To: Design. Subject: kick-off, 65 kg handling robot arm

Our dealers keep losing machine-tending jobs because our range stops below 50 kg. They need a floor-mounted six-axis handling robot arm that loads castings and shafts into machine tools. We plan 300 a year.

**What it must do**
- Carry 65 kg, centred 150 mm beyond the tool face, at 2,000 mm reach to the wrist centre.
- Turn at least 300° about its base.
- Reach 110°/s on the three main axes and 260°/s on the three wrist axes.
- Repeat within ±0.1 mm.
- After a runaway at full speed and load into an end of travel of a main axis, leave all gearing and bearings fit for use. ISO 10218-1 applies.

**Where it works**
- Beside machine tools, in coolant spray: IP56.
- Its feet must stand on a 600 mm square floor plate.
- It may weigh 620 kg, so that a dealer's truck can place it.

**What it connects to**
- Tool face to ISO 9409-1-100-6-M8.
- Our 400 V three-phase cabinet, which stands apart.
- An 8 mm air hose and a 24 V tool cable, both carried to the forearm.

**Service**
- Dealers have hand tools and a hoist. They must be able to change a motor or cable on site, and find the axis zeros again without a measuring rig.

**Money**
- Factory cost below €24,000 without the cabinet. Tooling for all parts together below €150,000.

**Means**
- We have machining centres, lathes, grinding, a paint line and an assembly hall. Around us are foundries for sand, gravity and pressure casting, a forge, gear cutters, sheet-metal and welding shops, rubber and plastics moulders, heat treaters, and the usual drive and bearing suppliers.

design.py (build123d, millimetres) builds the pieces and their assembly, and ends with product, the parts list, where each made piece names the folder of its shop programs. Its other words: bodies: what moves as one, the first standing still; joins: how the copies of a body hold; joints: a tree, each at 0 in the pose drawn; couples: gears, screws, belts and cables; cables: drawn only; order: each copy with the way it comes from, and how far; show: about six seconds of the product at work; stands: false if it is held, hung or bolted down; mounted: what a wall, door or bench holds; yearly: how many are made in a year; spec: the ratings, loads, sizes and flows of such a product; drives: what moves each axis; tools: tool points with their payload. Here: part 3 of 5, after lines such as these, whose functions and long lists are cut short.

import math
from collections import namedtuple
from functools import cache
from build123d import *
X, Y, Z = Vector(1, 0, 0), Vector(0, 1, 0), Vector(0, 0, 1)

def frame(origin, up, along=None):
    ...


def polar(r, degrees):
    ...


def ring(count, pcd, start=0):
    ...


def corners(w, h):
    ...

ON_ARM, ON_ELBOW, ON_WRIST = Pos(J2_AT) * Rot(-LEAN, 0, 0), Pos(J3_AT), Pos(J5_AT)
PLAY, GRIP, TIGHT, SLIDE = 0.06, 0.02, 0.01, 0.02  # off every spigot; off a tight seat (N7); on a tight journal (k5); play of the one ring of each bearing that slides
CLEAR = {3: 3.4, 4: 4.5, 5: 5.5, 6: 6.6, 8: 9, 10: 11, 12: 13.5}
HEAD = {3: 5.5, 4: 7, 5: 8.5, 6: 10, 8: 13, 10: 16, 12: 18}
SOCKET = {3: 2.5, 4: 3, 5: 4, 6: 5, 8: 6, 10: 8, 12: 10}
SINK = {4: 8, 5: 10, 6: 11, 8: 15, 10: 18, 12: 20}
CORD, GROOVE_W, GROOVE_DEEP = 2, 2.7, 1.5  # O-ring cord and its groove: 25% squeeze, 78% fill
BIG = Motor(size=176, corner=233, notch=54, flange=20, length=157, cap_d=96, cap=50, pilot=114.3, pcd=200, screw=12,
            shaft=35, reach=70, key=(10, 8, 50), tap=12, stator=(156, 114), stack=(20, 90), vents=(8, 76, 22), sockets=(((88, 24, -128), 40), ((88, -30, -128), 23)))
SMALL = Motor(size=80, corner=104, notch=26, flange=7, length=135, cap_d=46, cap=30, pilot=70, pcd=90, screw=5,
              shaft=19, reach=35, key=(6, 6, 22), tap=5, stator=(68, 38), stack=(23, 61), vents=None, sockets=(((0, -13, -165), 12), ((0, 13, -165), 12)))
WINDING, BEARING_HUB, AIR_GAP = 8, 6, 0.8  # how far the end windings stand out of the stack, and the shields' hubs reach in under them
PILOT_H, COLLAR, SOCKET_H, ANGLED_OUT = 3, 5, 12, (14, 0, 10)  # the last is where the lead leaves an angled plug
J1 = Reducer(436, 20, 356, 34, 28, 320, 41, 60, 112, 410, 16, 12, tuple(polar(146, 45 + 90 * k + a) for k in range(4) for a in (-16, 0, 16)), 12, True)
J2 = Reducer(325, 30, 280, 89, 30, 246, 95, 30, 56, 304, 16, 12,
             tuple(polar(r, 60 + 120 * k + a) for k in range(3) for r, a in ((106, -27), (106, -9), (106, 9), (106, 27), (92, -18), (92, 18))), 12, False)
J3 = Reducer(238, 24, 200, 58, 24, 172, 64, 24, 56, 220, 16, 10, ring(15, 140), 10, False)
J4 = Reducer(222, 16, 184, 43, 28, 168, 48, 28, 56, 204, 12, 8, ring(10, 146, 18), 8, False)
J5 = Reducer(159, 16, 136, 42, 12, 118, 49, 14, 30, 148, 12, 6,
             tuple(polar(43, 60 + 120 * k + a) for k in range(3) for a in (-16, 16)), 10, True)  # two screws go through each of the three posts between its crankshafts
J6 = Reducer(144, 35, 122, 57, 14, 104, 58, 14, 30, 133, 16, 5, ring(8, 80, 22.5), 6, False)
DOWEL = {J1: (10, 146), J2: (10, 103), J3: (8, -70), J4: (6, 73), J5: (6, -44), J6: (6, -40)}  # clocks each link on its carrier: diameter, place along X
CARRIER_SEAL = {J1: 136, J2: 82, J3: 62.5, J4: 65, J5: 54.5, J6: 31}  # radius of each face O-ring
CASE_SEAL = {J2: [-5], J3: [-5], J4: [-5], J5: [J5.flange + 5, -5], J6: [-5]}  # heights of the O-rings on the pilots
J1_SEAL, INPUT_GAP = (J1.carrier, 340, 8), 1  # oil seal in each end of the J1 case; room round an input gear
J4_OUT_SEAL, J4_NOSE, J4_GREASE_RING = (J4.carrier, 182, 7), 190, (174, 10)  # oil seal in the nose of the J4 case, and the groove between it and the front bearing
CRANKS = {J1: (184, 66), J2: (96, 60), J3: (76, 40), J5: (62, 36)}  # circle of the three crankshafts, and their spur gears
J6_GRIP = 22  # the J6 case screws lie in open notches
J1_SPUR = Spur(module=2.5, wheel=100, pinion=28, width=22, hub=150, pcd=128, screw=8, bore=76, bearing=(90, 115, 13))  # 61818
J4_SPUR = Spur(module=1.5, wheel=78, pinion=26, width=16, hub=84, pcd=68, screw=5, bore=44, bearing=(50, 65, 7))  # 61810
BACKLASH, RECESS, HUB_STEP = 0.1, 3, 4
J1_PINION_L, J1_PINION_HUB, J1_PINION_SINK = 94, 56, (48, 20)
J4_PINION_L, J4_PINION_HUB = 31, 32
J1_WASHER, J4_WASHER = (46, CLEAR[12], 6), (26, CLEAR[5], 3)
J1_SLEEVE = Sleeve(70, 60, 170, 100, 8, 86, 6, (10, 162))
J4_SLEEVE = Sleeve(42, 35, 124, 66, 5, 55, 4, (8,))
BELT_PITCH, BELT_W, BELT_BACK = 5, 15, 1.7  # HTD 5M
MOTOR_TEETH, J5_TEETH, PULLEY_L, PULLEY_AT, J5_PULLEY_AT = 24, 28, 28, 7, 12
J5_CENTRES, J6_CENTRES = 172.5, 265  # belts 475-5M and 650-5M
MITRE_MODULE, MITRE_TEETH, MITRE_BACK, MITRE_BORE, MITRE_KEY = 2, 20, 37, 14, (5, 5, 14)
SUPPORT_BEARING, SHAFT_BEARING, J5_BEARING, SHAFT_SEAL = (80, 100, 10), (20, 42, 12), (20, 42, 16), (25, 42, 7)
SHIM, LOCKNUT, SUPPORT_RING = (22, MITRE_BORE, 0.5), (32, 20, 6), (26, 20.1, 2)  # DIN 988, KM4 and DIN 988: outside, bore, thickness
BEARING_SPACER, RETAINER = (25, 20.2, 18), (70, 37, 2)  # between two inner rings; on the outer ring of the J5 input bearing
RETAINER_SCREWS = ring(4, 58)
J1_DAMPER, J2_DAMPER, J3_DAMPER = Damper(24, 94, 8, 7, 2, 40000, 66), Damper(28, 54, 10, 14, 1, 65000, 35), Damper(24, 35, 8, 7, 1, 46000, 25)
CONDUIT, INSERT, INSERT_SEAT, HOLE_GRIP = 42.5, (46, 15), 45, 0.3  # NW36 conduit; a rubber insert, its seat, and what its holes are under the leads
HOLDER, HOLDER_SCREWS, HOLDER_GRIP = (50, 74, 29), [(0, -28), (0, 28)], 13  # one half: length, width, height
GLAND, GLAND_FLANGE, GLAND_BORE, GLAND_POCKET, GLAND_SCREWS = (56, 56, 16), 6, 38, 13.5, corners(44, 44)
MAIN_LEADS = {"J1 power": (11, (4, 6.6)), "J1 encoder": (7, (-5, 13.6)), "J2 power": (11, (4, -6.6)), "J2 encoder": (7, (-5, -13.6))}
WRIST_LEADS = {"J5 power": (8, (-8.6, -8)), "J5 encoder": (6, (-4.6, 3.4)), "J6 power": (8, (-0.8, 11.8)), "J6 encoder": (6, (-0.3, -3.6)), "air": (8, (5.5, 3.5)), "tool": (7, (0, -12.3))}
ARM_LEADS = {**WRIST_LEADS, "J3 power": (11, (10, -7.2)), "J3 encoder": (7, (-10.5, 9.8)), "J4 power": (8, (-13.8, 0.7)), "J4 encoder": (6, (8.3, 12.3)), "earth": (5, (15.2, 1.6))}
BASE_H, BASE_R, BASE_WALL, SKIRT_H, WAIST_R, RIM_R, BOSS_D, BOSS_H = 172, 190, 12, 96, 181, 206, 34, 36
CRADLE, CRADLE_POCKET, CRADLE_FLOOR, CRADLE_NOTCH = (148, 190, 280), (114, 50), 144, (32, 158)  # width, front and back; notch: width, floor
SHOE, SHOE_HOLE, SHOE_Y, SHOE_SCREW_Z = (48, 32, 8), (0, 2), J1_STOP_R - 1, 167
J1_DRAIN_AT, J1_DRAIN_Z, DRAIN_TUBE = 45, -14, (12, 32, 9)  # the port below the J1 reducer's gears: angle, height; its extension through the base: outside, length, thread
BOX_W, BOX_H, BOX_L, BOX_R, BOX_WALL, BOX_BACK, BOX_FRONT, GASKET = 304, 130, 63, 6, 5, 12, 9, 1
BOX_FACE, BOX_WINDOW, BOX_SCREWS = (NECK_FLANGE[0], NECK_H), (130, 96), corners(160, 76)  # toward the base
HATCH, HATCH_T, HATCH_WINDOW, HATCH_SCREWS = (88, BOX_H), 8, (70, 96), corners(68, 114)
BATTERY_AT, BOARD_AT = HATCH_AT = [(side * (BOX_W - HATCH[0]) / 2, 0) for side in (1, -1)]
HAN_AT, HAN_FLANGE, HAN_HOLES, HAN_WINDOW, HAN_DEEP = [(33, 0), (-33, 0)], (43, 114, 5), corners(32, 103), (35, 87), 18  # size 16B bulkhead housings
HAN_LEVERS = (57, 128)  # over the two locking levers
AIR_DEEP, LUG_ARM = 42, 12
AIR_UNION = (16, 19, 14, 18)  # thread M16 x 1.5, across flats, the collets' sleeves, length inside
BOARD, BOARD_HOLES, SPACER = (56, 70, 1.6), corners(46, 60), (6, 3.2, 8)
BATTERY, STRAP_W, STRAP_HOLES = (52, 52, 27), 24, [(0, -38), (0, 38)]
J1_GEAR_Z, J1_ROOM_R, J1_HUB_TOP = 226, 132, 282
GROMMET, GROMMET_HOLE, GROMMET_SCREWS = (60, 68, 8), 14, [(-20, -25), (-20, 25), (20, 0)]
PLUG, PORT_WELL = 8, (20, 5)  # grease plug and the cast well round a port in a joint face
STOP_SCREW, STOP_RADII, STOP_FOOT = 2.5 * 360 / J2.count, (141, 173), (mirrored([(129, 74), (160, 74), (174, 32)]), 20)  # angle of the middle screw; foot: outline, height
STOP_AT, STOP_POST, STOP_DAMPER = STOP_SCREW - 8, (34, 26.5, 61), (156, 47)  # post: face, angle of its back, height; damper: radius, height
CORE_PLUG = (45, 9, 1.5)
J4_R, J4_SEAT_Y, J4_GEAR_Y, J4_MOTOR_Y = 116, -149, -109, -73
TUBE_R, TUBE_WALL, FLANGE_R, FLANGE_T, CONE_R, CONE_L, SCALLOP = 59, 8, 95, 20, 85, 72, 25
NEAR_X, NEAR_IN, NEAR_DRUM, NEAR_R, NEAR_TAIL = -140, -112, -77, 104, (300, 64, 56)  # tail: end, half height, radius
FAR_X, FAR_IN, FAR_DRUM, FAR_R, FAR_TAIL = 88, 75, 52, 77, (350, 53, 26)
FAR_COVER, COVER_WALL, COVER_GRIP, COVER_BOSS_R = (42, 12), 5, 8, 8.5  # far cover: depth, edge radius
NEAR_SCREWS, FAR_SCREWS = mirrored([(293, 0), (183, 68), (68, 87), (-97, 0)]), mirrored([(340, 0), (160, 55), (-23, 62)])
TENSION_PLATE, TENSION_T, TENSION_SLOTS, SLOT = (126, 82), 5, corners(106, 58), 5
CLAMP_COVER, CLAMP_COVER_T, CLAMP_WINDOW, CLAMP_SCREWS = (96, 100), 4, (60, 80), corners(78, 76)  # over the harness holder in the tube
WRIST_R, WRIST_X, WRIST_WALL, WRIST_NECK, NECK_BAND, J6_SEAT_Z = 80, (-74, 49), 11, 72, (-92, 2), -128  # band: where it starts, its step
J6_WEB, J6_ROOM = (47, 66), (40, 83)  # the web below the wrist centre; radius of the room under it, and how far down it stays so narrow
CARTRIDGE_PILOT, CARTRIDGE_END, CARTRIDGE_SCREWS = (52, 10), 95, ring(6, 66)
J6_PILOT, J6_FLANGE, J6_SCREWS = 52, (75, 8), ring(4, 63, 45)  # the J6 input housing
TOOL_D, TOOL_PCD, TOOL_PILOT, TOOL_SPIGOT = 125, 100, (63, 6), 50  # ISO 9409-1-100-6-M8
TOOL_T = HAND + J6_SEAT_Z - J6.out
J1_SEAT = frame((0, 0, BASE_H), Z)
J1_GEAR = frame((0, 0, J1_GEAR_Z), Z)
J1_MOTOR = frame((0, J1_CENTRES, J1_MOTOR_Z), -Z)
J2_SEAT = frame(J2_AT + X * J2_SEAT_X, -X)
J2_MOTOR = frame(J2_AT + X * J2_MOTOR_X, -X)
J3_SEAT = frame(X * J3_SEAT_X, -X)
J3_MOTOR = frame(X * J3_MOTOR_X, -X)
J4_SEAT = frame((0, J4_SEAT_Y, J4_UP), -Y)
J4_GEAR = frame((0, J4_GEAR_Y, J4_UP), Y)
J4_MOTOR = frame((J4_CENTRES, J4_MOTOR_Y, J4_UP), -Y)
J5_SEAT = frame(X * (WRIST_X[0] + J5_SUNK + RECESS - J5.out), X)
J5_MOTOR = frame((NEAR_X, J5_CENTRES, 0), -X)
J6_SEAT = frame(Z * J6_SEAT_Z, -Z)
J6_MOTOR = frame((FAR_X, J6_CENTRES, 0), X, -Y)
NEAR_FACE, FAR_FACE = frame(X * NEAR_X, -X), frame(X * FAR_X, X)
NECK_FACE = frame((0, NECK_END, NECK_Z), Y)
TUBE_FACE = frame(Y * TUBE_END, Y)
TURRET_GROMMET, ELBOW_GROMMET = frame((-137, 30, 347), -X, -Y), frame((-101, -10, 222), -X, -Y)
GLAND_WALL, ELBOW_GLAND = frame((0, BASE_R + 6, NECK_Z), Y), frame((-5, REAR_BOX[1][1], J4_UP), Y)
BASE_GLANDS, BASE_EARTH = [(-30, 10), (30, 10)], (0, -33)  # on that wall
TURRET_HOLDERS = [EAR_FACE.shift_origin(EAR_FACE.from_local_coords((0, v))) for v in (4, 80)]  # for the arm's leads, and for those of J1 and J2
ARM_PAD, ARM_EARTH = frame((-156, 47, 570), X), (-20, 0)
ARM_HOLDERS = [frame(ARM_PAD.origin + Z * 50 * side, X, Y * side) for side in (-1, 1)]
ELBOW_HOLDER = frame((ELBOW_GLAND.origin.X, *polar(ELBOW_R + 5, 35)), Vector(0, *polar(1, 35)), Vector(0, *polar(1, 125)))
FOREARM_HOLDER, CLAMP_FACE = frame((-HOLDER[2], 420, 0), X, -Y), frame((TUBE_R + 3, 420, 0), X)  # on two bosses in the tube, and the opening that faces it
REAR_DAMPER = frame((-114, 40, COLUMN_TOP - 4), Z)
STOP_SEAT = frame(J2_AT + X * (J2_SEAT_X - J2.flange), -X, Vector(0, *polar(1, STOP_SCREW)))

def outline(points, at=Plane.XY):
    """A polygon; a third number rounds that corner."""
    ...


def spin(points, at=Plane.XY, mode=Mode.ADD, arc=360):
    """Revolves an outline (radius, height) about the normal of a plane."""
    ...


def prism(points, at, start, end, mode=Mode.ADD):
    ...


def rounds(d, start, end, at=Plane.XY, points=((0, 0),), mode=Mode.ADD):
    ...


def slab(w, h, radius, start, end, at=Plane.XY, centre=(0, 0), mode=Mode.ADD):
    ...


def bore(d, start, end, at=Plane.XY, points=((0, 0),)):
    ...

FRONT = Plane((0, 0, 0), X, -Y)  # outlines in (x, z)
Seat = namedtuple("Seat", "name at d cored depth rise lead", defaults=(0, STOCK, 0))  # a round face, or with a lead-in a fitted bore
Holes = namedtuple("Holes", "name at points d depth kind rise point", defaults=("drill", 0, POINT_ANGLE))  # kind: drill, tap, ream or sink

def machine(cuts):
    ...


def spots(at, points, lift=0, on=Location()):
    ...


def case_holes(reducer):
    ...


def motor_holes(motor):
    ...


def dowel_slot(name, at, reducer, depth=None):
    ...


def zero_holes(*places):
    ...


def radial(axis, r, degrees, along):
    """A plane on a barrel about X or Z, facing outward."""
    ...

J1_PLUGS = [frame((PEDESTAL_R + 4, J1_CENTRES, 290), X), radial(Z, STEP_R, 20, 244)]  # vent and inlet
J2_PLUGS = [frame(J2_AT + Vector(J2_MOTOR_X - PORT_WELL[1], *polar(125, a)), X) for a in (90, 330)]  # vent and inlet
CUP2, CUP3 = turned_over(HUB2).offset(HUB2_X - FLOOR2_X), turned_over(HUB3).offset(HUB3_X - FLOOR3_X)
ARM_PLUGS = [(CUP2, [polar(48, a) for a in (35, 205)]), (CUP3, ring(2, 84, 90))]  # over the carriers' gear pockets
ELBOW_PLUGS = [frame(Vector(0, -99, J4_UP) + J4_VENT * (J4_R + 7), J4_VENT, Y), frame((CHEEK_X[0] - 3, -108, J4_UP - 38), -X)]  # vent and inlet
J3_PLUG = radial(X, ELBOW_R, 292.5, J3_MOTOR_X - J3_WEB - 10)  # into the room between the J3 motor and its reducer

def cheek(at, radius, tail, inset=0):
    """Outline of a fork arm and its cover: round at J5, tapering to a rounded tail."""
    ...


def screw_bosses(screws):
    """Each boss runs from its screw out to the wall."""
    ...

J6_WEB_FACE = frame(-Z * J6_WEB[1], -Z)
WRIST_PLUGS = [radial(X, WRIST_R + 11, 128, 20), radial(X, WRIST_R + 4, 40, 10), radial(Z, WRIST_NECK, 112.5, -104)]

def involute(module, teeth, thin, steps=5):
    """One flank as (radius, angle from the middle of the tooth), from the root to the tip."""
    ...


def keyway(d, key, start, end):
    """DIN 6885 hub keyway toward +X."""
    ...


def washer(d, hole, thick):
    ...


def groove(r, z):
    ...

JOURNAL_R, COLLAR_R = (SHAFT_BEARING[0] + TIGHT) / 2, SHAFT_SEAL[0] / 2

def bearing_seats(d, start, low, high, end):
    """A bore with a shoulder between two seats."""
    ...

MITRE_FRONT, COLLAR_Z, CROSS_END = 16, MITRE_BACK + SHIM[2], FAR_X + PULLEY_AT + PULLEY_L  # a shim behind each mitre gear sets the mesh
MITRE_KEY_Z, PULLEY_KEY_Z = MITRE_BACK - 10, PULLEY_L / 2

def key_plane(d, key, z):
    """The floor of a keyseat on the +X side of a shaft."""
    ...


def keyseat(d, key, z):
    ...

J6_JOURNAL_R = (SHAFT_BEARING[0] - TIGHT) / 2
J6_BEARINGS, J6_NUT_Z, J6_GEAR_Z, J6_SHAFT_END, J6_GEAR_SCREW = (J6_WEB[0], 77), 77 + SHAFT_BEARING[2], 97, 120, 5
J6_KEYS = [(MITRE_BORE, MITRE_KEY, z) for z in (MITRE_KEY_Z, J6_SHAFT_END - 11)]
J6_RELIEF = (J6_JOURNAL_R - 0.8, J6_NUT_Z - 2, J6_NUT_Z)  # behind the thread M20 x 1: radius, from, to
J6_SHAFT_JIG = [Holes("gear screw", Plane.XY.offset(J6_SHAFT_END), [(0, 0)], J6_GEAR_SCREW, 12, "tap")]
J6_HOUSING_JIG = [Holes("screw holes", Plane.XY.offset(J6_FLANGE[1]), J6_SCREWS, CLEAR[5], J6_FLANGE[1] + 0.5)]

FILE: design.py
def j6_shaft_section():
    gear, nut = (MITRE_BORE - 0.03) / 2, LOCKNUT[1] / 2
    return [(gear - 0.5, MITRE_FRONT), (gear, MITRE_FRONT + 0.5), (gear, COLLAR_Z), (COLLAR_R - 0.5, COLLAR_Z), (COLLAR_R, COLLAR_Z + 0.5), (COLLAR_R, J6_BEARINGS[0]),
            (J6_JOURNAL_R, J6_BEARINGS[0]), (J6_JOURNAL_R, J6_NUT_Z - 1), (nut, J6_NUT_Z - 1), (nut, J6_GEAR_Z - 0.8), (nut - 0.8, J6_GEAR_Z), (gear, J6_GEAR_Z), (gear, J6_SHAFT_END - 0.5), (gear - 0.5, J6_SHAFT_END)]


def shaft_groove(r, start, end):
    spin([(r, start), (r + 3, start), (r + 3, end), (r, end)], mode=Mode.SUBTRACT)


def make_j6_input_shaft():
    with BuildPart() as part:
        spin([(0, MITRE_FRONT), *j6_shaft_section(), (0, J6_SHAFT_END)])
        shaft_groove(*J6_RELIEF)
        for key in J6_KEYS:
            keyseat(*key)
        machine(J6_SHAFT_JIG)
    return part.part


def j6_housing_sections():
    pilot, (flange, thick), nose, end = (J6_PILOT - PLAY) / 2, J6_FLANGE, J6_WEB[0] - J6_WEB[1], J6_NUT_Z - J6_WEB[1]
    return ([(pilot - 0.8, nose), (pilot, nose + 0.8), (pilot, 0), (flange / 2 - 0.5, 0), (flange / 2, 0.5), (flange / 2, thick - 0.5), (flange / 2 - 0.5, thick),
             (J6_PILOT / 2, thick), (J6_PILOT / 2, end - 0.5), (J6_PILOT / 2 - 0.5, end)], bearing_seats(SHAFT_BEARING[1] - GRIP, nose, nose + SHAFT_BEARING[2], end - SHAFT_BEARING[2], end))


def make_j6_input_housing():  # its flange's face on z = 0
    outside, inside = j6_housing_sections()
    with BuildPart() as part:
        spin(outside + inside[::-1])
        machine(J6_HOUSING_JIG)
    return part.part


# The J5 input, measured outward from the near cover face. A cup shuts the back of the reducer, and holds an oil seal and a double-row bearing, both outside it.
# The bearing is tight on the input gear's shank; its outer ring slides into the cup, and a plate clamps it
J5_RIM, J5_FLOOR, J5_LID, J5_DISC, J5_BOSS = NEAR_X - J5_SEAT.origin.X, -16, -10, (112, -4), (RETAINER[0], J5_PULLEY_AT - SUPPORT_RING[2])
J5_BEARING_Z, J5_PLUG = J5_BOSS[1] - J5_BEARING[2], frame((-46, 0, J5_DISC[1]), Z)
J5_HOUSING_JIG = [Holes("screw holes", Plane.XY.offset(J5_LID), case_holes(J5), CLEAR[J5.screw], J5_LID - J5_RIM + 0.5),
                  Holes("retainer screws", Plane.XY.offset(J5_BOSS[1]), RETAINER_SCREWS, 4, 10, "tap"),
                  Holes("grease inlet", J5_PLUG, [(0, 0)], PLUG, J5_DISC[1] - J5_FLOOR + 3, "tap")]


def j5_housing_sections():
    rim, pilot, disc, boss = J5.flange_d / 2, J5.body / 2, J5_DISC[0] / 2, J5_BOSS[0] / 2
    seal = bearing_seats(SHAFT_SEAL[1], J5_FLOOR, J5_FLOOR + SHAFT_SEAL[2], J5_BEARING_Z, J5_BOSS[1])[:4]
    seat = bearing_seats(J5_BEARING[1] + SLIDE, J5_FLOOR, J5_FLOOR, J5_BEARING_Z, J5_BOSS[1])[5:]
    return ([(rim - 0.5, J5_RIM), (rim, J5_RIM + 0.5), (rim, J5_LID - 0.5), (rim - 0.5, J5_LID), (disc, J5_LID), (disc, J5_DISC[1]), (boss, J5_DISC[1]), (boss, J5_BOSS[1] - 0.5), (boss - 0.5, J5_BOSS[1])],
            [(pilot + 0.8, J5_RIM), (pilot, J5_RIM + 0.8), (pilot, J5_FLOOR), *seal, (seal[-1][0], J5_BEARING_Z), *seat])


def make_j5_input_housing():
    outside, inside = j5_housing_sections()
    with BuildPart() as part:
        spin(outside + inside[::-1])
        machine(J5_HOUSING_JIG)
    return part.part


TOOL_FACE, TOOL_PLUG = Plane.XY.offset(TOOL_T), Plane.XY.offset(TOOL_T - TOOL_PILOT[1])
TOOL_CUTS = [Seat("tool pilot", TOOL_FACE, TOOL_PILOT[0], 0, TOOL_PILOT[1], 0, 0.8),
             Holes("tool screws", TOOL_FACE, ring(6, TOOL_PCD, 30), 8, TOOL_T + 3, "tap"), Holes("tool dowel", TOOL_FACE, [polar(TOOL_PCD / 2, 0)], 8, 9, "ream"),
             Holes("carrier screws", TOOL_FACE, J6.bolts, CLEAR[J6.bolt], TOOL_T + 1), Holes("counterbores", TOOL_FACE, J6.bolts, SINK[J6.bolt], 7, "sink"),
             dowel_slot("J6", TOOL_FACE, J6, TOOL_T + 0.5),
             Holes("J6 grease inlet", TOOL_PLUG, [(0, 0)], PLUG, TOOL_T - TOOL_PILOT[1] + RECESS + 3, "tap")]
TOOL_LAST = zero_holes(radial(Z, TOOL_D / 2, -67.5, 5.5))


def tool_flange_section():
    r, spigot = TOOL_D / 2, (TOOL_SPIGOT - PLAY) / 2
    return [(spigot - 0.5, -RECESS), (spigot, 0.5 - RECESS), (spigot, 0), (r - 1, 0), (r, 1), (r, TOOL_T - 4), (r - 4, TOOL_T)]


def make_tool_flange():  # ISO 9409-1-100-6-M8
    with BuildPart() as part:
        spin([(0, -RECESS), *tool_flange_section(), (0, TOOL_T)])
        machine(TOOL_CUTS + TOOL_LAST)
    return part.part


# ---------------------------------------------------------------- milled, sheet and moulded pieces
STOP_SCREWS, POST_PLAN = [polar(J2.pcd / 2, 360 / J2.count * k) for k in (-1, 0, 1)], Plane.XY.rotated((0, 0, STOP_SCREW - STOP_AT))
STOP_FACE = frame(POST_PLAN.from_local_coords((STOP_DAMPER[0], -STOP_POST[0], STOP_DAMPER[1])), POST_PLAN.y_dir, POST_PLAN.x_dir)
STOP_CUTS = [Holes("screw holes", Plane.XY.offset(STOP_FOOT[1]), STOP_SCREWS, CLEAR[J2.screw], STOP_FOOT[1] + 1)]
STOP_JIG = [Holes("damper stud", STOP_FACE, [(0, 0)], J2_DAMPER.stud, J2_DAMPER.thread + 3, "tap")]
STOP_SHOE_JIG = [Holes("damper stud", Plane.XY.offset(SHOE[2]), [SHOE_HOLE], J1_DAMPER.stud, SHOE[2] + 3, "tap")]
GROMMET_OUTLINE = [(*p, r) for p, r in zip(corners(*GROMMET[:2]), (26, 6, 6, 26))]
GROMMET_CUTS = [Holes("screw holes", Plane.XY.offset(GROMMET[2]), GROMMET_SCREWS, CLEAR[4], GROMMET[2] + 1),
                Holes("counterbores", Plane.XY.offset(GROMMET[2]), GROMMET_SCREWS, SINK[4], 4, "sink"),
                Holes("knock-out for a tool's cable", Plane.XY.offset(GROMMET[2]), [(-8, 0)], GROMMET_HOLE - 2, GROMMET[2] - 1, "sink")]


def stop_foot():
    with BuildSketch() as sketch:
        add(outline(STOP_FOOT[0]))
        Circle(STOP_RADII[0], mode=Mode.SUBTRACT)
    return sketch.sketch


def stop_post():
    """Between two arcs about J2."""
    face, back, _ = STOP_POST
    starts = [(r, math.degrees(math.asin(face / r))) for r in STOP_RADII]
    with BuildSketch(POST_PLAN) as sketch:
        with BuildLine():
            arcs = [ThreePointArc(polar(r, -a), polar(r, -(a + back) / 2), polar(r, -back)) for r, a in starts]
            Line(arcs[0] @ 0, arcs[1] @ 0), Line(arcs[0] @ 1, arcs[1] @ 1)
        make_face()
    return sketch.sketch


def make_stop_block():
    with BuildPart() as part:
        extrude(stop_foot(), STOP_FOOT[1], Z)
        extrude(stop_post(), STOP_POST[2], Z)
        machine(STOP_CUTS + STOP_JIG)
    return part.part


def make_stop_shoe():
    with BuildPart() as part:
        slab(*SHOE[:2], 3, 0, SHOE[2])
        machine(STOP_SHOE_JIG)
    return part.part


def retainer_blank():
    with BuildSketch() as sketch:
        Circle(RETAINER[0] / 2)
        Circle(RETAINER[1] / 2, mode=Mode.SUBTRACT)
        with Locations(*RETAINER_SCREWS):
            Circle(CLEAR[4] / 2, mode=Mode.SUBTRACT)
    return sketch.sketch


def make_bearing_retainer():
    with BuildPart() as part:
        extrude(retainer_blank(), RETAINER[2])
    return part.part


def clamp_cover_blank():
    with BuildSketch() as sketch:
        RectangleRounded(*CLAMP_COVER, 10)
        with Locations(*CLAMP_SCREWS):
            Circle(CLEAR[5] / 2, mode=Mode.SUBTRACT)
    return sketch.sketch


def make_clamp_cover():
    with BuildPart() as part:
        extrude(clamp_cover_blank(), CLAMP_COVER_T)
    return part.part


def make_grommet_plate():
    with BuildPart() as part:
        prism(GROMMET_OUTLINE, Plane.XY, 0, GROMMET[2])
        machine(GROMMET_CUTS)
    return part.part


PLATE_CUTS = [Holes("motor screws", Plane.XY.offset(TENSION_T), motor_holes(SMALL), SMALL.screw, TENSION_T + 2, "tap")]


def tension_blank():
    with BuildSketch() as sketch:
        RectangleRounded(*TENSION_PLATE, 8)
        Circle(SMALL.pilot / 2 + 0.15, mode=Mode.SUBTRACT)
        with Locations(*TENSION_SLOTS):
            SlotCenterToCenter(SLOT, CLEAR[5], mode=Mode.SUBTRACT)
    return sketch.sketch


def make_tension_plate():
    with BuildPart() as part:
        extrude(tension_blank(), TENSION_T)
        machine(PLATE_CUTS)
    return part.part


J5_GASKET, J6_GASKET = (NEAR_R, NEAR_TAIL, NEAR_SCREWS, 16), (FAR_R, FAR_TAIL, FAR_SCREWS, COVER_WALL)


def gasket_blank(radius, tail, screws, width):
    with BuildSketch() as opening:
        add(cheek(Plane.XY, radius, tail, width + 1))
        with Locations(*screw_bosses(screws)):
            SlotCenterToCenter(2 * COVER_BOSS_R, 2 * COVER_BOSS_R, mode=Mode.SUBTRACT)
    with BuildSketch() as sketch:
        add(cheek(Plane.XY, radius, tail, 1))
        add(opening.sketch, mode=Mode.SUBTRACT)
        with Locations(*screws):
            Circle(CLEAR[5] / 2, mode=Mode.SUBTRACT)
    return sketch.sketch


def make_j5_cover_gasket():
    with BuildPart() as part:
        extrude(gasket_blank(*J5_GASKET), GASKET)
    return part.part


def make_j6_cover_gasket():
    with BuildPart() as part:
        extrude(gasket_blank(*J6_GASKET), GASKET)
    return part.part


def frame_blank(size, radius, window, window_radius, screws, thread):
    with BuildSketch() as sketch:
        RectangleRounded(*size, radius)
        RectangleRounded(*window, window_radius, mode=Mode.SUBTRACT)
        with Locations(*screws):
            Circle(CLEAR[thread] / 2, mode=Mode.SUBTRACT)
    return sketch.sketch


BOX_GASKET, HATCH_GASKET = (BOX_FACE, 14, BOX_WINDOW, 14, BOX_SCREWS, 6), (HATCH, BOX_R, HATCH_WINDOW, 6, HATCH_SCREWS, 4)
CLAMP_GASKET = (CLAMP_COVER, 10, CLAMP_WINDOW, 8, CLAMP_SCREWS, 5)
HATCH_CUTS = [Holes("screw holes", frame((0, 0, 0), -Z), HATCH_SCREWS, CLEAR[4], HATCH_T + 1),
              Holes("board and strap screws", frame((0, 0, 0), -Z), BOARD_HOLES + STRAP_HOLES, 3, 5.2, "tap")]  # blind, so that no water passes


def make_box_gasket():
    with BuildPart() as part:
        extrude(frame_blank(*BOX_GASKET), GASKET)
    return part.part


def make_clamp_cover_gasket():
    with BuildPart() as part:
        extrude(frame_blank(*CLAMP_GASKET), GASKET)
    return part.part


def make_hatch_gasket():
    with BuildPart() as part:
        extrude(frame_blank(*HATCH_GASKET), GASKET)
    return part.part


def make_hatch():  # one carries the battery and one the board
    with BuildPart() as part:
        slab(*HATCH, BOX_R, 0, HATCH_T)
        machine(HATCH_CUTS)
    return part.part


STRAP_SHEET, STRAP_END, STRAP_TAB, STRAP_INSIDE = 1, 44, (16, 12), (BATTERY[0] + 0.6, BATTERY[1] + 3)


def make_battery_strap():
    y, h, t = STRAP_INSIDE[1] / 2, BATTERY[2], STRAP_SHEET
    with BuildPart() as part:
        prism([(-STRAP_END, 0), (-y, 0, 2 * t), (-y, h, t), (y, h, t), (y, 0, 2 * t), (STRAP_END, 0), (STRAP_END, t), (y + t, t, t), (y + t, h + t, 2 * t),
               (-y - t, h + t, 2 * t), (-y - t, t, t), (-STRAP_END, t)], Plane.YZ, -STRAP_W / 2, STRAP_W / 2)
        x, low = STRAP_INSIDE[0] / 2, h + t - STRAP_TAB[1]
        prism([(-x, low), (-x, h, t), (x, h, t), (x, low), (x + t, low), (x + t, h + t, 2 * t), (-x - t, h + t, 2 * t), (-x - t, low)], FRONT, -STRAP_TAB[0] / 2, STRAP_TAB[0] / 2)
        bore(CLEAR[3], 0, t, points=STRAP_HOLES)
    return part.part


@cache
def cable_insert(bundle):
    half = INSERT[1] / 2
    with BuildPart() as part:
        rounds(INSERT[0], -half, half)
        for d, place in {"main": MAIN_LEADS, "arm": ARM_LEADS, "wrist": WRIST_LEADS}[bundle].values():
            bore(d - HOLE_GRIP, -half, half, points=[place])
    return part.part


def make_main_cable_insert():
    return cable_insert("main")


def make_arm_cable_insert():
    return cable_insert("arm")


def make_wrist_cable_insert():
    return cable_insert("wrist")


def make_battery_board():
    with BuildPart() as part:
        slab(*BOARD[:2], 0, 0, BOARD[2])
        bore(3.2, 0, BOARD[2], points=BOARD_HOLES)
    return part.part


# ---------------------------------------------------------------- bought: servo motors
def motor_insides(motor):
    """Radius of the stator, of its bore and of the bearing journals; where the stator starts and ends."""
    (outside, inside), (start, length) = motor.stator, motor.stack
    return outside / 2, inside / 2, motor.shaft / 2 + 2.5, WINDING - start, -start - length - WINDING


@cache
def servo_frame(motor):
    a, n = motor.size / 2, motor.notch
    stator, gap, journal, front, back = motor_insides(motor)
    end, hub = -motor.length - motor.cap, gap - 2
    with BuildPart() as part:
        slab(motor.size, motor.size, 0, -motor.flange, 0)
        rounds(motor.corner, -motor.flange, 0, mode=Mode.INTERSECT)
        cross = [(a, -n, 2), (a, n, 2), (n + 3, n + 3, 2)] if motor is BIG else [(a, -n, 1), (a, n, 1), (n, n, 1)]
        prism([(*tuple(Vector(u, v).rotate(Axis.Z, 90 * k))[:2], r) for k in range(4) for u, v, r in cross], Plane.XY, -motor.length, -motor.flange)
        spin([(0, end), (motor.cap_d / 2, end, motor.cap / 6), (motor.cap_d / 2, -motor.length), (0, -motor.length)])
        spin([(0, 0), ((motor.pilot - PLAY) / 2, 0), ((motor.pilot - PLAY) / 2, PILOT_H - 0.5), (motor.pilot / 2 - 0.5, PILOT_H), (0, PILOT_H)])
        for at, d in sockets(motor):
            rounds(d, -1, SOCKET_H, at)
            if motor is BIG:
                slab(d + 8, d + 8, 3, -1, 2, at)
        bore(CLEAR[motor.screw], -motor.flange, 0, points=motor_holes(motor))
        seal = motor_seal_r(motor)
        spin([(seal - GROOVE_W / 2, -GROOVE_DEEP), (seal + GROOVE_W / 2, -GROOVE_DEEP), (seal + GROOVE_W / 2, 0), (seal - GROOVE_W / 2, 0)], mode=Mode.SUBTRACT)
        spin([(0, PILOT_H), (journal, PILOT_H), (journal, front - BEARING_HUB), (hub, front - BEARING_HUB), (hub, front + 2), (stator, front + 2),
              (stator, back - 2), (hub, back - 2), (hub, back + BEARING_HUB), (journal, back + BEARING_HUB), (journal, back - 10), (stator - 6, back - 10),
              (stator - 6, 4 - motor.length), (motor.cap_d / 2 - 3, 4 - motor.length), (motor.cap_d / 2 - 3, end + 6), (0, end + 6)], mode=Mode.SUBTRACT)
    return part.part


def sockets(motor):
    return [(frame(at, X, Z) if motor is BIG else frame(at, -Z), d) for at, d in motor.sockets]


def motor_seal_r(motor):
    return round(motor.pilot / 2 + 2.6)


@cache
def servo_stator(motor):
    stator, gap, _, front, back = motor_insides(motor)
    low, high = back + WINDING, front - WINDING
    with BuildPart() as part:
        spin([(gap, low), (gap + 3, low), (gap + 3, back, 2), (stator - 5, back, 2), (stator - 5, low), (stator, low), (stator, high), (stator - 5, high),
              (stator - 5, front, 2), (gap + 3, front, 2), (gap + 3, high), (gap, high)])
    return part.part


@cache
def servo_rotor(motor):
    _, gap, journal, front, back = motor_insides(motor)
    r, journal, tail = (motor.shaft - 0.02) / 2, journal - 0.03, -motor.length - motor.cap / 2
    low, high, shoulder = back + WINDING, front - WINDING, WINDING - BEARING_HUB - 0.1
    with BuildPart() as part:
        spin([(0, tail), (5, tail), (5, 2 - motor.length), (journal, 2 - motor.length), (journal, low - shoulder), (journal + 2, low - shoulder), (journal + 2, low), (gap - AIR_GAP, low), (gap - AIR_GAP, high),
              (journal + 2, high), (journal + 2, high + shoulder), (journal, high + shoulder), (journal, COLLAR), (r, COLLAR), (r, motor.reach - 0.5), (r - 0.5, motor.reach), (0, motor.reach)])
        if motor.vents:
            count, pcd, d = motor.vents
            bore(d, low, high, points=ring(count, pcd))
        keyseat(motor.shaft, motor.key, motor_key_z(motor))
        bore(motor.tap, motor.reach - shaft_thread(motor), motor.reach)
    return part.part


def motor_key_z(motor):
    return motor.reach - 4 - motor.key[2] / 2


def shaft_thread(motor):
    return 2 * motor.tap + 4


@cache
def servo_brake(motor):
    stator, _, journal, _, back = motor_insides(motor)
    with BuildPart() as part:
        spin([(journal + 0.5, 6 - motor.length), (stator - 6, 6 - motor.length), (stator - 6, back - 18), (stator - 10, back - 18), (stator - 10, back - 15), (stator - 6, back - 15),
              (stator - 6, back - 10), (journal + 0.5, back - 10)])
    return part.part


@cache
def servo_encoder(motor):
    with BuildPart() as part:
        spin([(5.3, -motor.length - motor.cap + 10), (motor.cap_d / 2 - 3, -motor.length - motor.cap + 10), (motor.cap_d / 2 - 3, -motor.length - 2), (5.3, -motor.length - 2)])
    return part.part


@cache
def straight_plug(d):
    r, end = d / 2, plug_length(d)
    with BuildPart() as part:
        spin([(r, -8), (r + 1.5, -8), (r + 2, -7), (r + 2, 4), (r + 1, 5), (r + 1, end - 10), (0.6 * r, end - 4), (0.6 * r, end), (0, end), (0, 0), (r, 0)])
    return part.part


def plug_length(d):
    return d + 8


@cache
def angled_plug(d):
    r, (out, _, z) = d / 2, ANGLED_OUT
    with BuildPart() as part:
        spin([(r, -8), (r + 1.5, -8), (r + 2, -7), (r + 2, 2), (r + 1, 3), (r + 1, z + r + 1, 2), (0, z + r + 1), (0, 0), (r, 0)])
        rounds(d - 1, 0, out, frame(Z * z, X))
    return part.part


# ---------------------------------------------------------------- bought: reducers
def bearing_bands(reducer):
    """Where the two angular-contact main bearings lie: inner and outer radius, width, heights."""
    width, (rear, front) = min(16, (reducer.front + reducer.rear) // 5), (J1_SEAL[2] + 2,) * 2 if reducer is J1 else (4, J4_OUT_SEAL[2] + J4_GREASE_RING[1] if reducer is J4 else 6)
    return reducer.carrier / 2 - 3, reducer.carrier / 2 + 5, width, (rear - reducer.rear, reducer.front - front - width)


@cache
def main_bearing(reducer):
    inner, outer, width, _ = bearing_bands(reducer)
    return washer(2 * outer, 2 * inner, width)


# Grease ports in the cases, beyond the gears from the other ports of those joints
J1_DRAIN, J4_DRAIN = radial(Z, J1.body / 2, J1_DRAIN_AT, J1_DRAIN_Z), radial(Z, J4_NOSE / 2, -60, J4.front - J4_OUT_SEAL[2] - J4_GREASE_RING[1] / 2)
CASE_PORTS = {J1: (J1_DRAIN, 12), J4: (J4_DRAIN, 9)}


@cache
def reducer_case(reducer):
    body, flange, room = (reducer.body - PLAY) / 2, reducer.flange_d / 2, reducer.carrier / 2 + 0.1
    nose = J4_NOSE / 2 if reducer is J4 else body
    _, outer, width, heights = bearing_bands(reducer)
    with BuildPart() as part:
        spin([(room, -reducer.rear), (body - 0.8, -reducer.rear), (body, 0.8 - reducer.rear), (body, 0), (flange - 1, 0), (flange, 1), (flange, reducer.flange - 1),
              (flange - 1, reducer.flange), (nose, reducer.flange), (nose, reducer.front - 1), (nose - 1, reducer.front), (room, reducer.front)])
        for z in CASE_SEAL.get(reducer, []):
            spin(groove(body, z), mode=Mode.SUBTRACT)
        for z in (-J1.rear, J1.front - J1_SEAL[2]) if reducer is J1 else ():
            bore(J1_SEAL[1], z, z + J1_SEAL[2])
        for z in heights:
            bore(2 * outer, z, z + width)
        if reducer in CASE_PORTS:
            port, depth = CASE_PORTS[reducer]
            bore(PLUG, -depth, 0, port)
        if reducer is J1:  # from the port down to the grease side of the lower seal
            bore(4, J1_SEAL[2] - J1.rear, J1_DRAIN_Z, points=[polar(outer + 2.5, J1_DRAIN_AT)])
        if reducer is J4:
            bore(J4_OUT_SEAL[1], J4.front - J4_OUT_SEAL[2], J4.front)
            bore(J4_GREASE_RING[0], heights[1] + width, J4.front)
        bore(CLEAR[reducer.screw], 0, reducer.flange, points=case_holes(reducer))
        if reducer is J6:
            bore(SINK[J6.screw] + 2, J6_GRIP, J6.flange - 3, points=ring(J6.count, J6.pcd + 2, 180 / J6.count))
            bore(SINK[J6.screw], J6_GRIP, J6.flange, points=ring(J6.count, J6.pcd + 1.2, 180 / J6.count))
    return part.part


def out_thread(reducer):
    return 2 * reducer.bolt + 4


def carrier_sleeve(reducer):
    """The cable sleeve of a hollow reducer, and the face that it is screwed to."""
    return (J1_SLEEVE, frame(-Z * J1.back, -Z)) if reducer is J1 else (J4_SLEEVE, frame(Z * J4.out, Z))


@cache
def reducer_carrier(reducer):
    r = (reducer.carrier - PLAY) / 2
    inner, outer, width, heights = bearing_bands(reducer)
    with BuildPart() as part:
        spin([(0, -reducer.back), (r, -reducer.back), (r, reducer.out - 0.5), (r - 0.5, reducer.out), (0, reducer.out)])
        spin([(CARRIER_SEAL[reducer] + u, reducer.out + v) for u, v in corners(GROOVE_W, 2 * GROOVE_DEEP)], mode=Mode.SUBTRACT)
        for z in heights:
            spin([(inner - 0.03, z - 0.03), (outer, z - 0.03), (outer, z + width + 0.03), (inner - 0.03, z + width + 0.03)], mode=Mode.SUBTRACT)
        bore(DOWEL[reducer][0], reducer.out - DOWEL[reducer][0], reducer.out, points=[(DOWEL[reducer][1], 0)])
        if reducer.through:
            bore(CLEAR[reducer.bolt], -reducer.back, reducer.out, points=reducer.bolts)
            bore(SINK[reducer.bolt], -reducer.back, reducer.bolt + 1 - reducer.back, points=reducer.bolts)
        else:
            bore(reducer.bolt, reducer.out - out_thread(reducer), reducer.out, points=reducer.bolts)
        if reducer in (J1, J4):
            sleeve, face = carrier_sleeve(reducer)
            bore(sleeve.d, -reducer.back, reducer.out)
            bore(sleeve.screw, -14, 0, face, ring(4, sleeve.pcd, 45))
            bore(reducer.bore, *((-20, J1.out) if reducer is J1 else (-J4.back, 12)))
        else:
            bore(reducer.bore, -reducer.back, reducer.out)
            if reducer is J6:
                bore(TOOL_SPIGOT, J6.out - RECESS - 1, J6.out)
        if reducer in CRANKS:  # the crankshafts' spur gears lie in pockets of the output face
            pcd, d = CRANKS[reducer]
            bore(d + 4, reducer.out - 18, reducer.out, points=ring(3, pcd))
            rounds(d, reducer.out - 16, reducer.out - 5, points=ring(3, pcd))
            rounds(d / 3, reducer.out - 19, reducer.out - 3, points=ring(3, pcd))
            bore(reducer.bore, reducer.out - 19, reducer.out)
    return part.part


def hollow_input(reducer, spur, length):
    """The centre shaft of a hollow reducer, in the frame of the gear that it carries."""
    r, hub, flange = (reducer.bore - PLAY) / 2, (spur.hub - PLAY) / 2, RECESS + spur.screw + 2
    with BuildPart() as part:
        spin([(spur.bore / 2, -length), (r, -length), (r, RECESS - flange), (hub, RECESS - flange), (hub, RECESS), (spur.bore / 2, RECESS)])
        bore(spur.screw, RECESS - flange, RECESS, points=ring(6, spur.pcd))
    return part.part


def make_j1_reducer_input():
    return hollow_input(J1, J1_SPUR, J1_GEAR_Z - BASE_H + 20 - 0.1)


def make_j4_reducer_input():
    return hollow_input(J4, J4_SPUR, J4_GEAR_Y - J4_SEAT_Y + 12 - 0.1)


INPUT_GRIP = 20


def input_gear(reducer, seat, motor_at):
    """The input gear of a coaxial reducer, in the frame of its motor."""
    r, end = reducer.bore / 2 - INPUT_GAP, (seat.origin - motor_at.origin).length + reducer.out - 5
    with BuildPart() as part:
        spin([(BIG.shaft / 2 + 0.5, COLLAR), (r - 0.5, COLLAR), (r, COLLAR + 0.5), (r, end - 15), (15, end - 15), (15, end), (SINK[12] / 2, end), (SINK[12] / 2, BIG.reach + INPUT_GRIP),
              (CLEAR[12] / 2, BIG.reach + INPUT_GRIP), (CLEAR[12] / 2, BIG.reach + 1), (BIG.shaft / 2, BIG.reach + 1), (BIG.shaft / 2, COLLAR + 0.5)])
        keyway(BIG.shaft, BIG.key, COLLAR, BIG.reach + 1)
    return part.part


def make_j2_reducer_input():
    return input_gear(J2, J2_SEAT, J2_MOTOR)


def make_j3_reducer_input():
    return input_gear(J3, J3_SEAT, J3_MOTOR)


def make_j5_reducer_input():  # the input gear on its shank, in the frame of the near cover face
    r, shaft, nose, end = J5.bore / 2 - INPUT_GAP, (SMALL.shaft - 0.02) / 2, J5_RIM - J5.out + 5, J5_PULLEY_AT + PULLEY_L
    with BuildPart() as part:
        spin([(0, nose), (r, nose), (r, J5_FLOOR - 2), (COLLAR_R, J5_FLOOR - 2), (COLLAR_R, J5_BEARING_Z - 1.5), (COLLAR_R - 0.6, J5_BEARING_Z), (JOURNAL_R, J5_BEARING_Z),
              (JOURNAL_R, J5_PULLEY_AT - 1), (shaft + 0.2, J5_PULLEY_AT - 0.2), (shaft, J5_PULLEY_AT - 0.2), (shaft, end - 0.5), (shaft - 0.5, end), (0, end)])
        keyseat(SMALL.shaft, SMALL.key, J5_PULLEY_AT + PULLEY_KEY_Z)
    return part.part


J6_GEAR_GRIP = J6_SHAFT_END + 11  # the seat of the input gear's screw


def make_j6_reducer_input():  # the input gear, from the wrist centre toward the flange
    r, end, sink, hole = J6.bore / 2 - INPUT_GAP, J6.out - J6_SEAT_Z - 5, SINK[J6_GEAR_SCREW] / 2, CLEAR[J6_GEAR_SCREW] / 2
    with BuildPart() as part:
        spin([(MITRE_BORE / 2 + 0.5, J6_GEAR_Z), (r - 0.5, J6_GEAR_Z), (r, J6_GEAR_Z + 0.5), (r, end), (sink, end), (sink, J6_GEAR_GRIP), (hole, J6_GEAR_GRIP),
              (hole, J6_SHAFT_END + 1), (MITRE_BORE / 2, J6_SHAFT_END + 1), (MITRE_BORE / 2, J6_GEAR_Z + 0.5)])
        keyway(MITRE_BORE, MITRE_KEY, J6_GEAR_Z, J6_SHAFT_END + 1)
    return part.part


# ---------------------------------------------------------------- bought: belt drives and mitre gears
PULLEY_SET_Z, MITRE_SET_Z, PULLEY_HUB, MITRE_HUB, BELT_Z = 24, MITRE_BACK - 5, 34, 32, 3


def pulley_r(teeth):
    return teeth * BELT_PITCH / math.tau - 0.57


@cache
def pulley(teeth, flanged):
    """Only the motors' pulleys have flanges, so that a slack belt slides off the driven one."""
    r = pulley_r(teeth)
    with BuildPart() as part:
        rounds(2 * r, 2, BELT_W + 4)
        bore(3.2, 2, BELT_W + 4, points=ring(teeth, 2 * r - 1.1))
        rounds(26, 0, 2)
        rounds(PULLEY_HUB, BELT_W + 4, PULLEY_L)
        for z in (1, BELT_W + 4) if flanged else ():
            rounds(2 * r + 6, z, z + 1)
        bore(SMALL.shaft, 0, PULLEY_L)
        keyway(SMALL.shaft, SMALL.key, 0, PULLEY_L)
        bore(4, 0, PULLEY_HUB, frame(Z * PULLEY_SET_Z, Y))
    return part.part

def belt(driven, centres):
    """Round the driven pulley at the origin and the motor's pulley on +X; teeth are drawn on the free spans."""
    a, b = pulley_r(driven), pulley_r(MOTOR_TEETH)
    turn = math.degrees(math.acos((a - b) / centres))
    with BuildPart() as part:
        with BuildSketch(Plane.XY.offset(BELT_Z)):
            for grow, mode in ((BELT_BACK, Mode.ADD), (0, Mode.SUBTRACT)):
                add(cheek(Plane.XY, a, (centres + b, b + 0.001, b), -grow), mode=mode)
            start, end = Vector(*polar(a, turn)), Vector(centres, 0) + Vector(*polar(b, turn))
            teeth = [start + (end - start).normalized() * s - Vector(*polar(0.4, turn)) for s in range(15, int(centres) - 14, BELT_PITCH)]
            with Locations(*[(p.X, side * p.Y) for p in teeth for side in (-1, 1)]):
                Circle(1.5)
        extrude(amount=BELT_W)
    return part.part


def make_j5_belt():
    return belt(J5_TEETH, J5_CENTRES)


def make_j6_belt():
    return belt(MOTOR_TEETH, J6_CENTRES)


@cache
def make_mitre_gear():  # apex at the origin, hub toward +Z
    r, slant = MITRE_MODULE * MITRE_TEETH / 2, math.sqrt(0.5)
    back = lambda h, scale=1: ((r + h * slant) * scale, (r - h * slant) * scale)  # on the back cone, h above the pitch line
    virtual, toe = MITRE_TEETH / slant, 0.7
    flank = [(radius - MITRE_MODULE * virtual / 2, 180 / MITRE_TEETH - a / slant) for radius, a in involute(MITRE_MODULE, virtual, 0.15, 4)]
    flank.append((2 * MITRE_MODULE, flank[-1][1] + 1))
    gap = [(radius * math.sin(math.radians(a * slant * side)), radius * math.cos(math.radians(a * slant)) - MITRE_MODULE * virtual / 2)
           for side, run in ((-1, flank[::-1]), (1, flank)) for radius, a in ((h + MITRE_MODULE * virtual / 2, a) for h, a in run)]
    sections = [outline([(u * k, v * k) for u, v in gap], Plane((r * k, 0, r * k), -Y, Vector(1, 0, 1))) for k in (0.6, 1.1)]
    with BuildPart() as cutter:
        loft(sections, ruled=True)
    with BuildPart() as part:
        spin([(MITRE_BORE / 2, MITRE_FRONT), back(-3.2, toe), back(MITRE_MODULE, toe), back(MITRE_MODULE), back(-4.5), (MITRE_HUB / 2, back(-4.5)[1] + 1), (MITRE_HUB / 2, MITRE_BACK), (MITRE_BORE / 2, MITRE_BACK)])
        add([Rot(0, 0, 360 * (k + 0.5) / MITRE_TEETH) * cutter.part for k in range(MITRE_TEETH)], mode=Mode.SUBTRACT)
        keyway(MITRE_BORE, MITRE_KEY, 0, MITRE_BACK)
        bore(4, 0, MITRE_HUB, frame(Z * MITRE_SET_Z, Y))
    return part.part


# ---------------------------------------------------------------- bought: standard parts
def hexagon(across, start, end, mode=Mode.ADD):
    prism(ring(6, across / math.cos(math.pi / 6)), Plane.XY, start, end, mode)


@cache
def cap_screw(d, length):
    head, tip = HEAD[d] / 2, min(0.6, 0.12 * d)
    with BuildPart() as part:
        spin([(0, -length), (d / 2 - tip, -length), (d / 2, tip - length), (d / 2, 0), (head, 0), (head, 0.9 * d), (head - 0.1 * d, d), (0, d)])
        hexagon(SOCKET[d], 0.45 * d, d, Mode.SUBTRACT)
    return part.part


@cache
def set_screw(d, length):
    with BuildPart() as part:
        spin([(0, -length), (0.38 * d, -length), (d / 2, 0.12 * d - length), (d / 2, 0), (0, 0)])
        hexagon(d / 2, -0.39 * length, 0, Mode.SUBTRACT)
    return part.part


@cache
def dowel(d):
    with BuildPart() as part:
        spin([(0, 0), (0.4 * d, 0), (d / 2, 0.1 * d), (d / 2, 1.9 * d), (0.4 * d, 2 * d), (0, 2 * d)])
    return part.part


@cache
def key(size):
    with BuildPart() as part:
        with BuildSketch():
            SlotOverall(size[2], size[0])
        extrude(amount=size[1])
    return part.part


@cache
def o_ring(mean_r):
    with BuildPart() as part:
        Torus(mean_r, CORD / 2)
    return part.part


@cache
def inner_ring(size):
    return washer(size[0] + 0.32 * (size[1] - size[0]), size[0], size[2])


@cache
def outer_ring(size):
    return washer(size[1], size[0] + 0.32 * (size[1] - size[0]) + 0.1, size[2])


@cache
def lip_seal(size):
    r, outer, width = size[0] / 2, size[1] / 2, size[2]
    with BuildPart() as part:
        spin([(r + 0.6, 0), (outer, 0), (outer, width), (outer - 1.5, width), (outer - 1.5, 1.5), (r + 2, 1.5), (r + 2, width - 1), (r + 0.6, width - 1), (r - 0.1, width - 2), (r + 0.6, width - 3.5)])
    return part.part


def make_locknut():
    outer, inner, thick = LOCKNUT
    with BuildPart() as part:
        spin([(inner / 2, 0), (COLLAR_R + 0.5, 0), (outer / 2, 1.5), (outer / 2, thick), (inner / 2, thick)])
        with BuildSketch():
            with PolarLocations(outer / 2, 4):
                Rectangle(4, 4)
        extrude(amount=thick, mode=Mode.SUBTRACT)
    return part.part


@cache
def make_core_plug():
    d, deep, wall = CORE_PLUG
    r = d / 2 + GRIP
    with BuildPart() as part:
        spin([(0, -deep), (r, -deep, 2 * wall), (r, 0), (r - wall, 0), (r - wall, wall - deep, wall), (0, wall - deep)])
    return part.part


@cache
def make_harness_gland():
    with BuildPart() as part:
        slab(*GLAND[:2], 6, 0, GLAND_FLANGE)
        spin([(0, GLAND_FLANGE), (26, GLAND_FLANGE), (26, GLAND[2], 2), (0, GLAND[2])])
        bore(GLAND_BORE, 0, GLAND[2])
        spin([(0, 0), (INSERT_SEAT / 2 + 1, 0), (INSERT_SEAT / 2, 2), (INSERT_SEAT / 2, GLAND_POCKET), (0, GLAND_POCKET)], mode=Mode.SUBTRACT)
        bore(CLEAR[4], 0, GLAND_FLANGE, points=GLAND_SCREWS)
    return part.part


@cache
def make_holder_half():
    """Two of these grip a conduit's end and squeeze a cable insert; the leads run along X."""
    length, width, height = HOLDER
    with BuildPart() as part:
        slab(length, width, 6, 0, height)
        bore(CONDUIT, -length / 2, length / 2, frame(Z * height, X))
        bore(INSERT_SEAT, -INSERT[1] / 2, INSERT[1] / 2, frame(Z * height, X))
        bore(CLEAR[6], 0, height, points=HOLDER_SCREWS)
        for x, y in HOLDER_SCREWS:
            prism([(x + u, y + v) for u, v in ring(6, 12)], Plane.XY, 0, height - HOLDER_GRIP, Mode.SUBTRACT)
    return part.part


@cache
def crush_damper(damper):
    """Its seat on z = 0, its stud toward -Z."""
    r, stud, top = damper.d / 2, damper.stud / 2, damper.length
    second = [(stud, top), (stud, top + damper.thread), (0, top + damper.thread)] if damper.studs > 1 else [(0, top)]
    with BuildPart() as part:
        spin([(0, -damper.thread), (stud, -damper.thread), (stud, 0), (r, 0), (r, top - 1), (r - 1, top), *second])
    return part.part


def make_drain_tube():
    d, length, thread = DRAIN_TUBE
    with BuildPart() as part:
        spin([(2, -thread), (PLUG / 2, -thread), (PLUG / 2, 0), (d / 2, 0), (d / 2, length), (PLUG / 2, length), (PLUG / 2, length - 13), (2, length - 14)])
        with BuildSketch(Plane.XY.offset(length - 5)):
            Circle(d)
            RegularPolygon(5.5, 6, major_radius=False, mode=Mode.SUBTRACT)
        extrude(amount=5, mode=Mode.SUBTRACT)
    return part.part


def make_tool_socket():
    with BuildPart() as part:
        hexagon(19, 0, 4)
        rounds(16, -10, 0)
        rounds(12, 4, 14)
        bore(8.2, 7, 14)
    return part.part


@cache
def bulkhead_connector():
    w, h, t = HAN_FLANGE
    with BuildPart() as part:
        slab(w, h, 5, 0, t)
        slab(w, 93, 5, t, 28)
        slab(HAN_WINDOW[0] - 3, HAN_WINDOW[1] - 5, 3, -HAN_DEEP, 0)
        slab(35, 84, 3, 14, 28, mode=Mode.SUBTRACT)
        bore(CLEAR[4], 0, t, points=HAN_HOLES)
        lever, end = HAN_LEVERS[0] / 2, HAN_LEVERS[1] / 2
        stirrup = [(w / 2, 24), (lever, 24), (lever, end), (-lever, end), (-lever, 24), (-w / 2, 24), (-w / 2, 36), (3 - lever, 36), (3 - lever, end - 4), (lever - 3, end - 4), (lever - 3, 36), (w / 2, 36)]
        for side in (-1, 1):
            prism([(u, side * v) for u, v in stirrup], Plane.XY, 12, 24)
    return part.part


def make_connector_gasket():
    with BuildPart() as part:
        extrude(frame_blank(HAN_FLANGE[:2], 5, HAN_WINDOW, 4, HAN_HOLES, 4), GASKET)
    return part.part


def make_air_union():
    thread, across, sleeve, inside = AIR_UNION
    with BuildPart() as part:
        hexagon(across, 0, 6)
        rounds(thread, 4 - inside, 0)
        rounds(sleeve, -inside, 14)
        bore(8, -inside, 14)
    return part.part


def make_earth_lug():
    with BuildPart() as part:
        slab(12, LUG_ARM + 10, 4, 0, 1, centre=(0, 1 - LUG_ARM / 2))
        rounds(6, 1, 10, points=[(0, -LUG_ARM)])
        bore(6.4, 0, 1)
    return part.part


def make_battery_pack():
    with BuildPart() as part:
        slab(*BATTERY[:2], 6, 0, BATTERY[2])
    return part.part


# ---------------------------------------------------------------- places of the copies
OVER = Rot(180, 0, 0)
LINK = {"J1": Location(), "J2": Location(), "J3": ON_ELBOW, "J4": ON_ELBOW, "J5": ON_WRIST, "J6": ON_WRIST}
REDUCER = {"J1": J1, "J2": J2, "J3": J3, "J4": J4, "J5": J5, "J6": J6}
MOTOR = {"J1": BIG, "J2": BIG, "J3": BIG, "J4": SMALL, "J5": SMALL, "J6": SMALL}
MAIN, HAND_AXES = ("J1", "J2", "J3"), ("J4", "J5", "J6")
SEAT = {j: LINK[j] * at.location for j, at in zip(LINK, (J1_SEAT, J2_SEAT, J3_SEAT, J4_SEAT, J5_SEAT, J6_SEAT))}
SERVO = {j: LINK[j] * at.location for j, at in zip(LINK, (J1_MOTOR, J2_MOTOR, J3_MOTOR, J4_MOTOR, J5_MOTOR, J6_MOTOR))}
ROTOR = {**SERVO, "J1": SERVO["J1"] * Rot(0, 0, 180 / J1_SPUR.pinion), "J4": SERVO["J4"] * Rot(0, 0, 180 / J4_SPUR.pinion)}
PLUG_TURN = {"J4": (180, 180), "J5": (45, -45), "J6": (180, 180)}  # the way that each angled plug points
SOCKETS = {j: [SERVO[j] * at.offset(SOCKET_H).location * Rot(0, 0, turn) for (at, _), turn in zip(sockets(MOTOR[j]), PLUG_TURN.get(j, (0, 0)))] for j in LINK}
WHEEL = {"J1": J1_GEAR.location, "J4": ON_ELBOW * J4_GEAR.location}
PINION = {"J1": ROTOR["J1"] * Pos(0, 0, COLLAR + J1_PINION_L) * OVER, "J4": ROTOR["J4"] * Pos(0, 0, COLLAR + J4_PINION_L) * OVER}
SLEEVE = {j: SEAT[j] * carrier_sleeve(REDUCER[j])[1].location * OVER for j in WHEEL}
NEAR, FAR = ON_WRIST * NEAR_FACE.location, ON_WRIST * FAR_FACE.location
CROSS, J6_INPUT = ON_WRIST * frame((0, 0, 0), X, -Z).location, ON_WRIST * frame((0, 0, 0), -Z).location * Rot(0, 0, 180 / MITRE_TEETH)
J6_HOUSING = ON_WRIST * J6_WEB_FACE.location
PULLEYS = [ROTOR["J5"] * Pos(0, 0, COLLAR + PULLEY_L) * OVER, ROTOR["J6"] * Pos(0, 0, PULLEY_AT), CROSS * Pos(0, 0, CARTRIDGE_END), NEAR * Pos(0, 0, J5_PULLEY_AT)]
TOOL = SEAT["J6"] * Pos(0, 0, J6.out)
PANEL = NECK_FACE.offset(GASKET + BOX_L).location  # the back of the box
BOX, HATCHES, CONNECTORS = PANEL * OVER, *([PANEL * Pos(*at, GASKET) for at in centres] for centres in (HATCH_AT, HAN_AT))
BATTERY_PLACE, BOARD_PLACE = HATCHES[0] * OVER, HATCHES[1] * Pos(0, 0, -SPACER[2]) * OVER
EARTHS = [GLAND_WALL.location * Pos(*BASE_EARTH) * Rot(0, 0, 90), ON_ARM * ARM_PAD.location * Pos(*ARM_EARTH) * Rot(0, 0, -90)]
TUBE_SCREWS = spots(TUBE_FACE, J4.bolts, -FLANGE_T, ON_WRIST)
GLANDS = [*spots(GLAND_WALL, BASE_GLANDS), ON_ELBOW * ELBOW_GLAND.location]
HOLDERS = [*[at.location for at in TURRET_HOLDERS], *[ON_ARM * at.location for at in ARM_HOLDERS], ON_ELBOW * ELBOW_HOLDER.location, ON_WRIST * FOREARM_HOLDER.location]
GROMMETS = [TURRET_GROMMET.location, ON_ELBOW * ELBOW_GROMMET.location]
STOP, CLAMP = STOP_SEAT.location, ON_WRIST * CLAMP_FACE.location
SHOES = [frame((side * J1_DAMPER.length / 2, SHOE_Y, CRADLE_FLOOR + SHOE[1] / 2), X * side, Y * side).location for side in (-1, 1)]
J2_DAMPERS = [REAR_DAMPER.location, STOP * STOP_FACE.location]
DRAIN = SEAT["J1"] * J1_DRAIN.location
PLUGS = [*[at.location for at in J1_PLUGS + J2_PLUGS], *[p for at, points in ARM_PLUGS for p in spots(at, points, on=ON_ARM)],
         *[ON_ELBOW * at.location for at in ELBOW_PLUGS], *[ON_WRIST * at.location for at in WRIST_PLUGS], NEAR * J5_PLUG.location, TOOL * TOOL_PLUG.location,
         DRAIN * Pos(0, 0, DRAIN_TUBE[1]), ON_ELBOW * J3_PLUG.location, SEAT["J4"] * J4_DRAIN.offset(2).location]
RING_SEAT = CORD / 2 - GROOVE_DEEP


def on(place, points, lift=0, over=False):
    return [place * Pos(u, v, lift) * (OVER if over else Location()) for u, v in points]


def main_bearings(j):
    return [SEAT[j] * Pos(0, 0, z) * main_bearing(REDUCER[j]) for z in bearing_bands(REDUCER[j])[3]]


def case_rings(j):
    return [SEAT[j] * Pos(0, 0, z) * o_ring((REDUCER[j].body - PLAY) / 2 + RING_SEAT) for z in CASE_SEAL[REDUCER[j]]]


def carrier_ring(j):
    return SEAT[j] * Pos(0, 0, REDUCER[j].out + RING_SEAT) * o_ring(CARRIER_SEAL[REDUCER[j]])


def carrier_dowel(j):
    d, x = DOWEL[REDUCER[j]]
    return SEAT[j] * Pos(x, 0, REDUCER[j].out - d) * dowel(d)


def sleeve_rings(j, sleeve):
    return [SLEEVE[j] * Pos(0, 0, z) * o_ring((sleeve.d - PLAY) / 2 + RING_SEAT) for z in sleeve.grooves]


def motor_screws(j):
    return on(SERVO[j], motor_holes(MOTOR[j]), -MOTOR[j].flange, True)


def motor_key(j):
    return ROTOR[j] * key_plane(MOTOR[j].shaft, MOTOR[j].key, motor_key_z(MOTOR[j])).location * key(MOTOR[j].key)


def set_screw_at(place, z, shaft):
    return place * frame((0, shaft / 2 - 0.01 + 8, z), Y).location


# Name: thread, length, places. Class 12.9; each goes in with thread locker, which also seals the through threads but isn't drawn
SCREWS = {
    "J1 case screw": (12, 40, on(SEAT["J1"], case_holes(J1), J1.flange)),
    "J1 carrier screw": (12, 110, on(SEAT["J1"], J1.bolts, J1.bolt + 1 - J1.back, True)),
    "J1 gear screw": (8, 20, on(WHEEL["J1"], ring(6, J1_SPUR.pcd), J1_SPUR.width - J1_SPUR.screw - 1)),
    "J1 sleeve screw": (6, 20, on(SLEEVE["J1"], ring(4, J1_SLEEVE.pcd, 45), -J1_SLEEVE.flange, True)),
    "J1 pinion screw": (12, 35, on(PINION["J1"], [(0, 0)], J1_PINION_SINK[1] - J1_WASHER[2], True)),
    "Main motor screw": (12, 35, [p for j in MAIN for p in motor_screws(j)]),
    "Input gear screw": (12, 40, [SERVO[j] * Pos(0, 0, BIG.reach + INPUT_GRIP) for j in ("J2", "J3")]),
    "J2 case screw": (12, 50, [p for p in on(SEAT["J2"], case_holes(J2), J2.flange) if all((p.position - q.position).length > 1 for q in on(STOP, STOP_SCREWS))]),
    "J2 carrier screw": (12, 40, spots(CUP2, J2.bolts, -2, ON_ARM)),
    "J3 case screw": (10, 45, on(SEAT["J3"], case_holes(J3), J3.flange)),
    "J3 carrier screw": (10, 35, spots(CUP3, J3.bolts, -2, ON_ARM)),
    "J4 case screw": (8, 35, on(SEAT["J4"], case_holes(J4), J4.flange)),
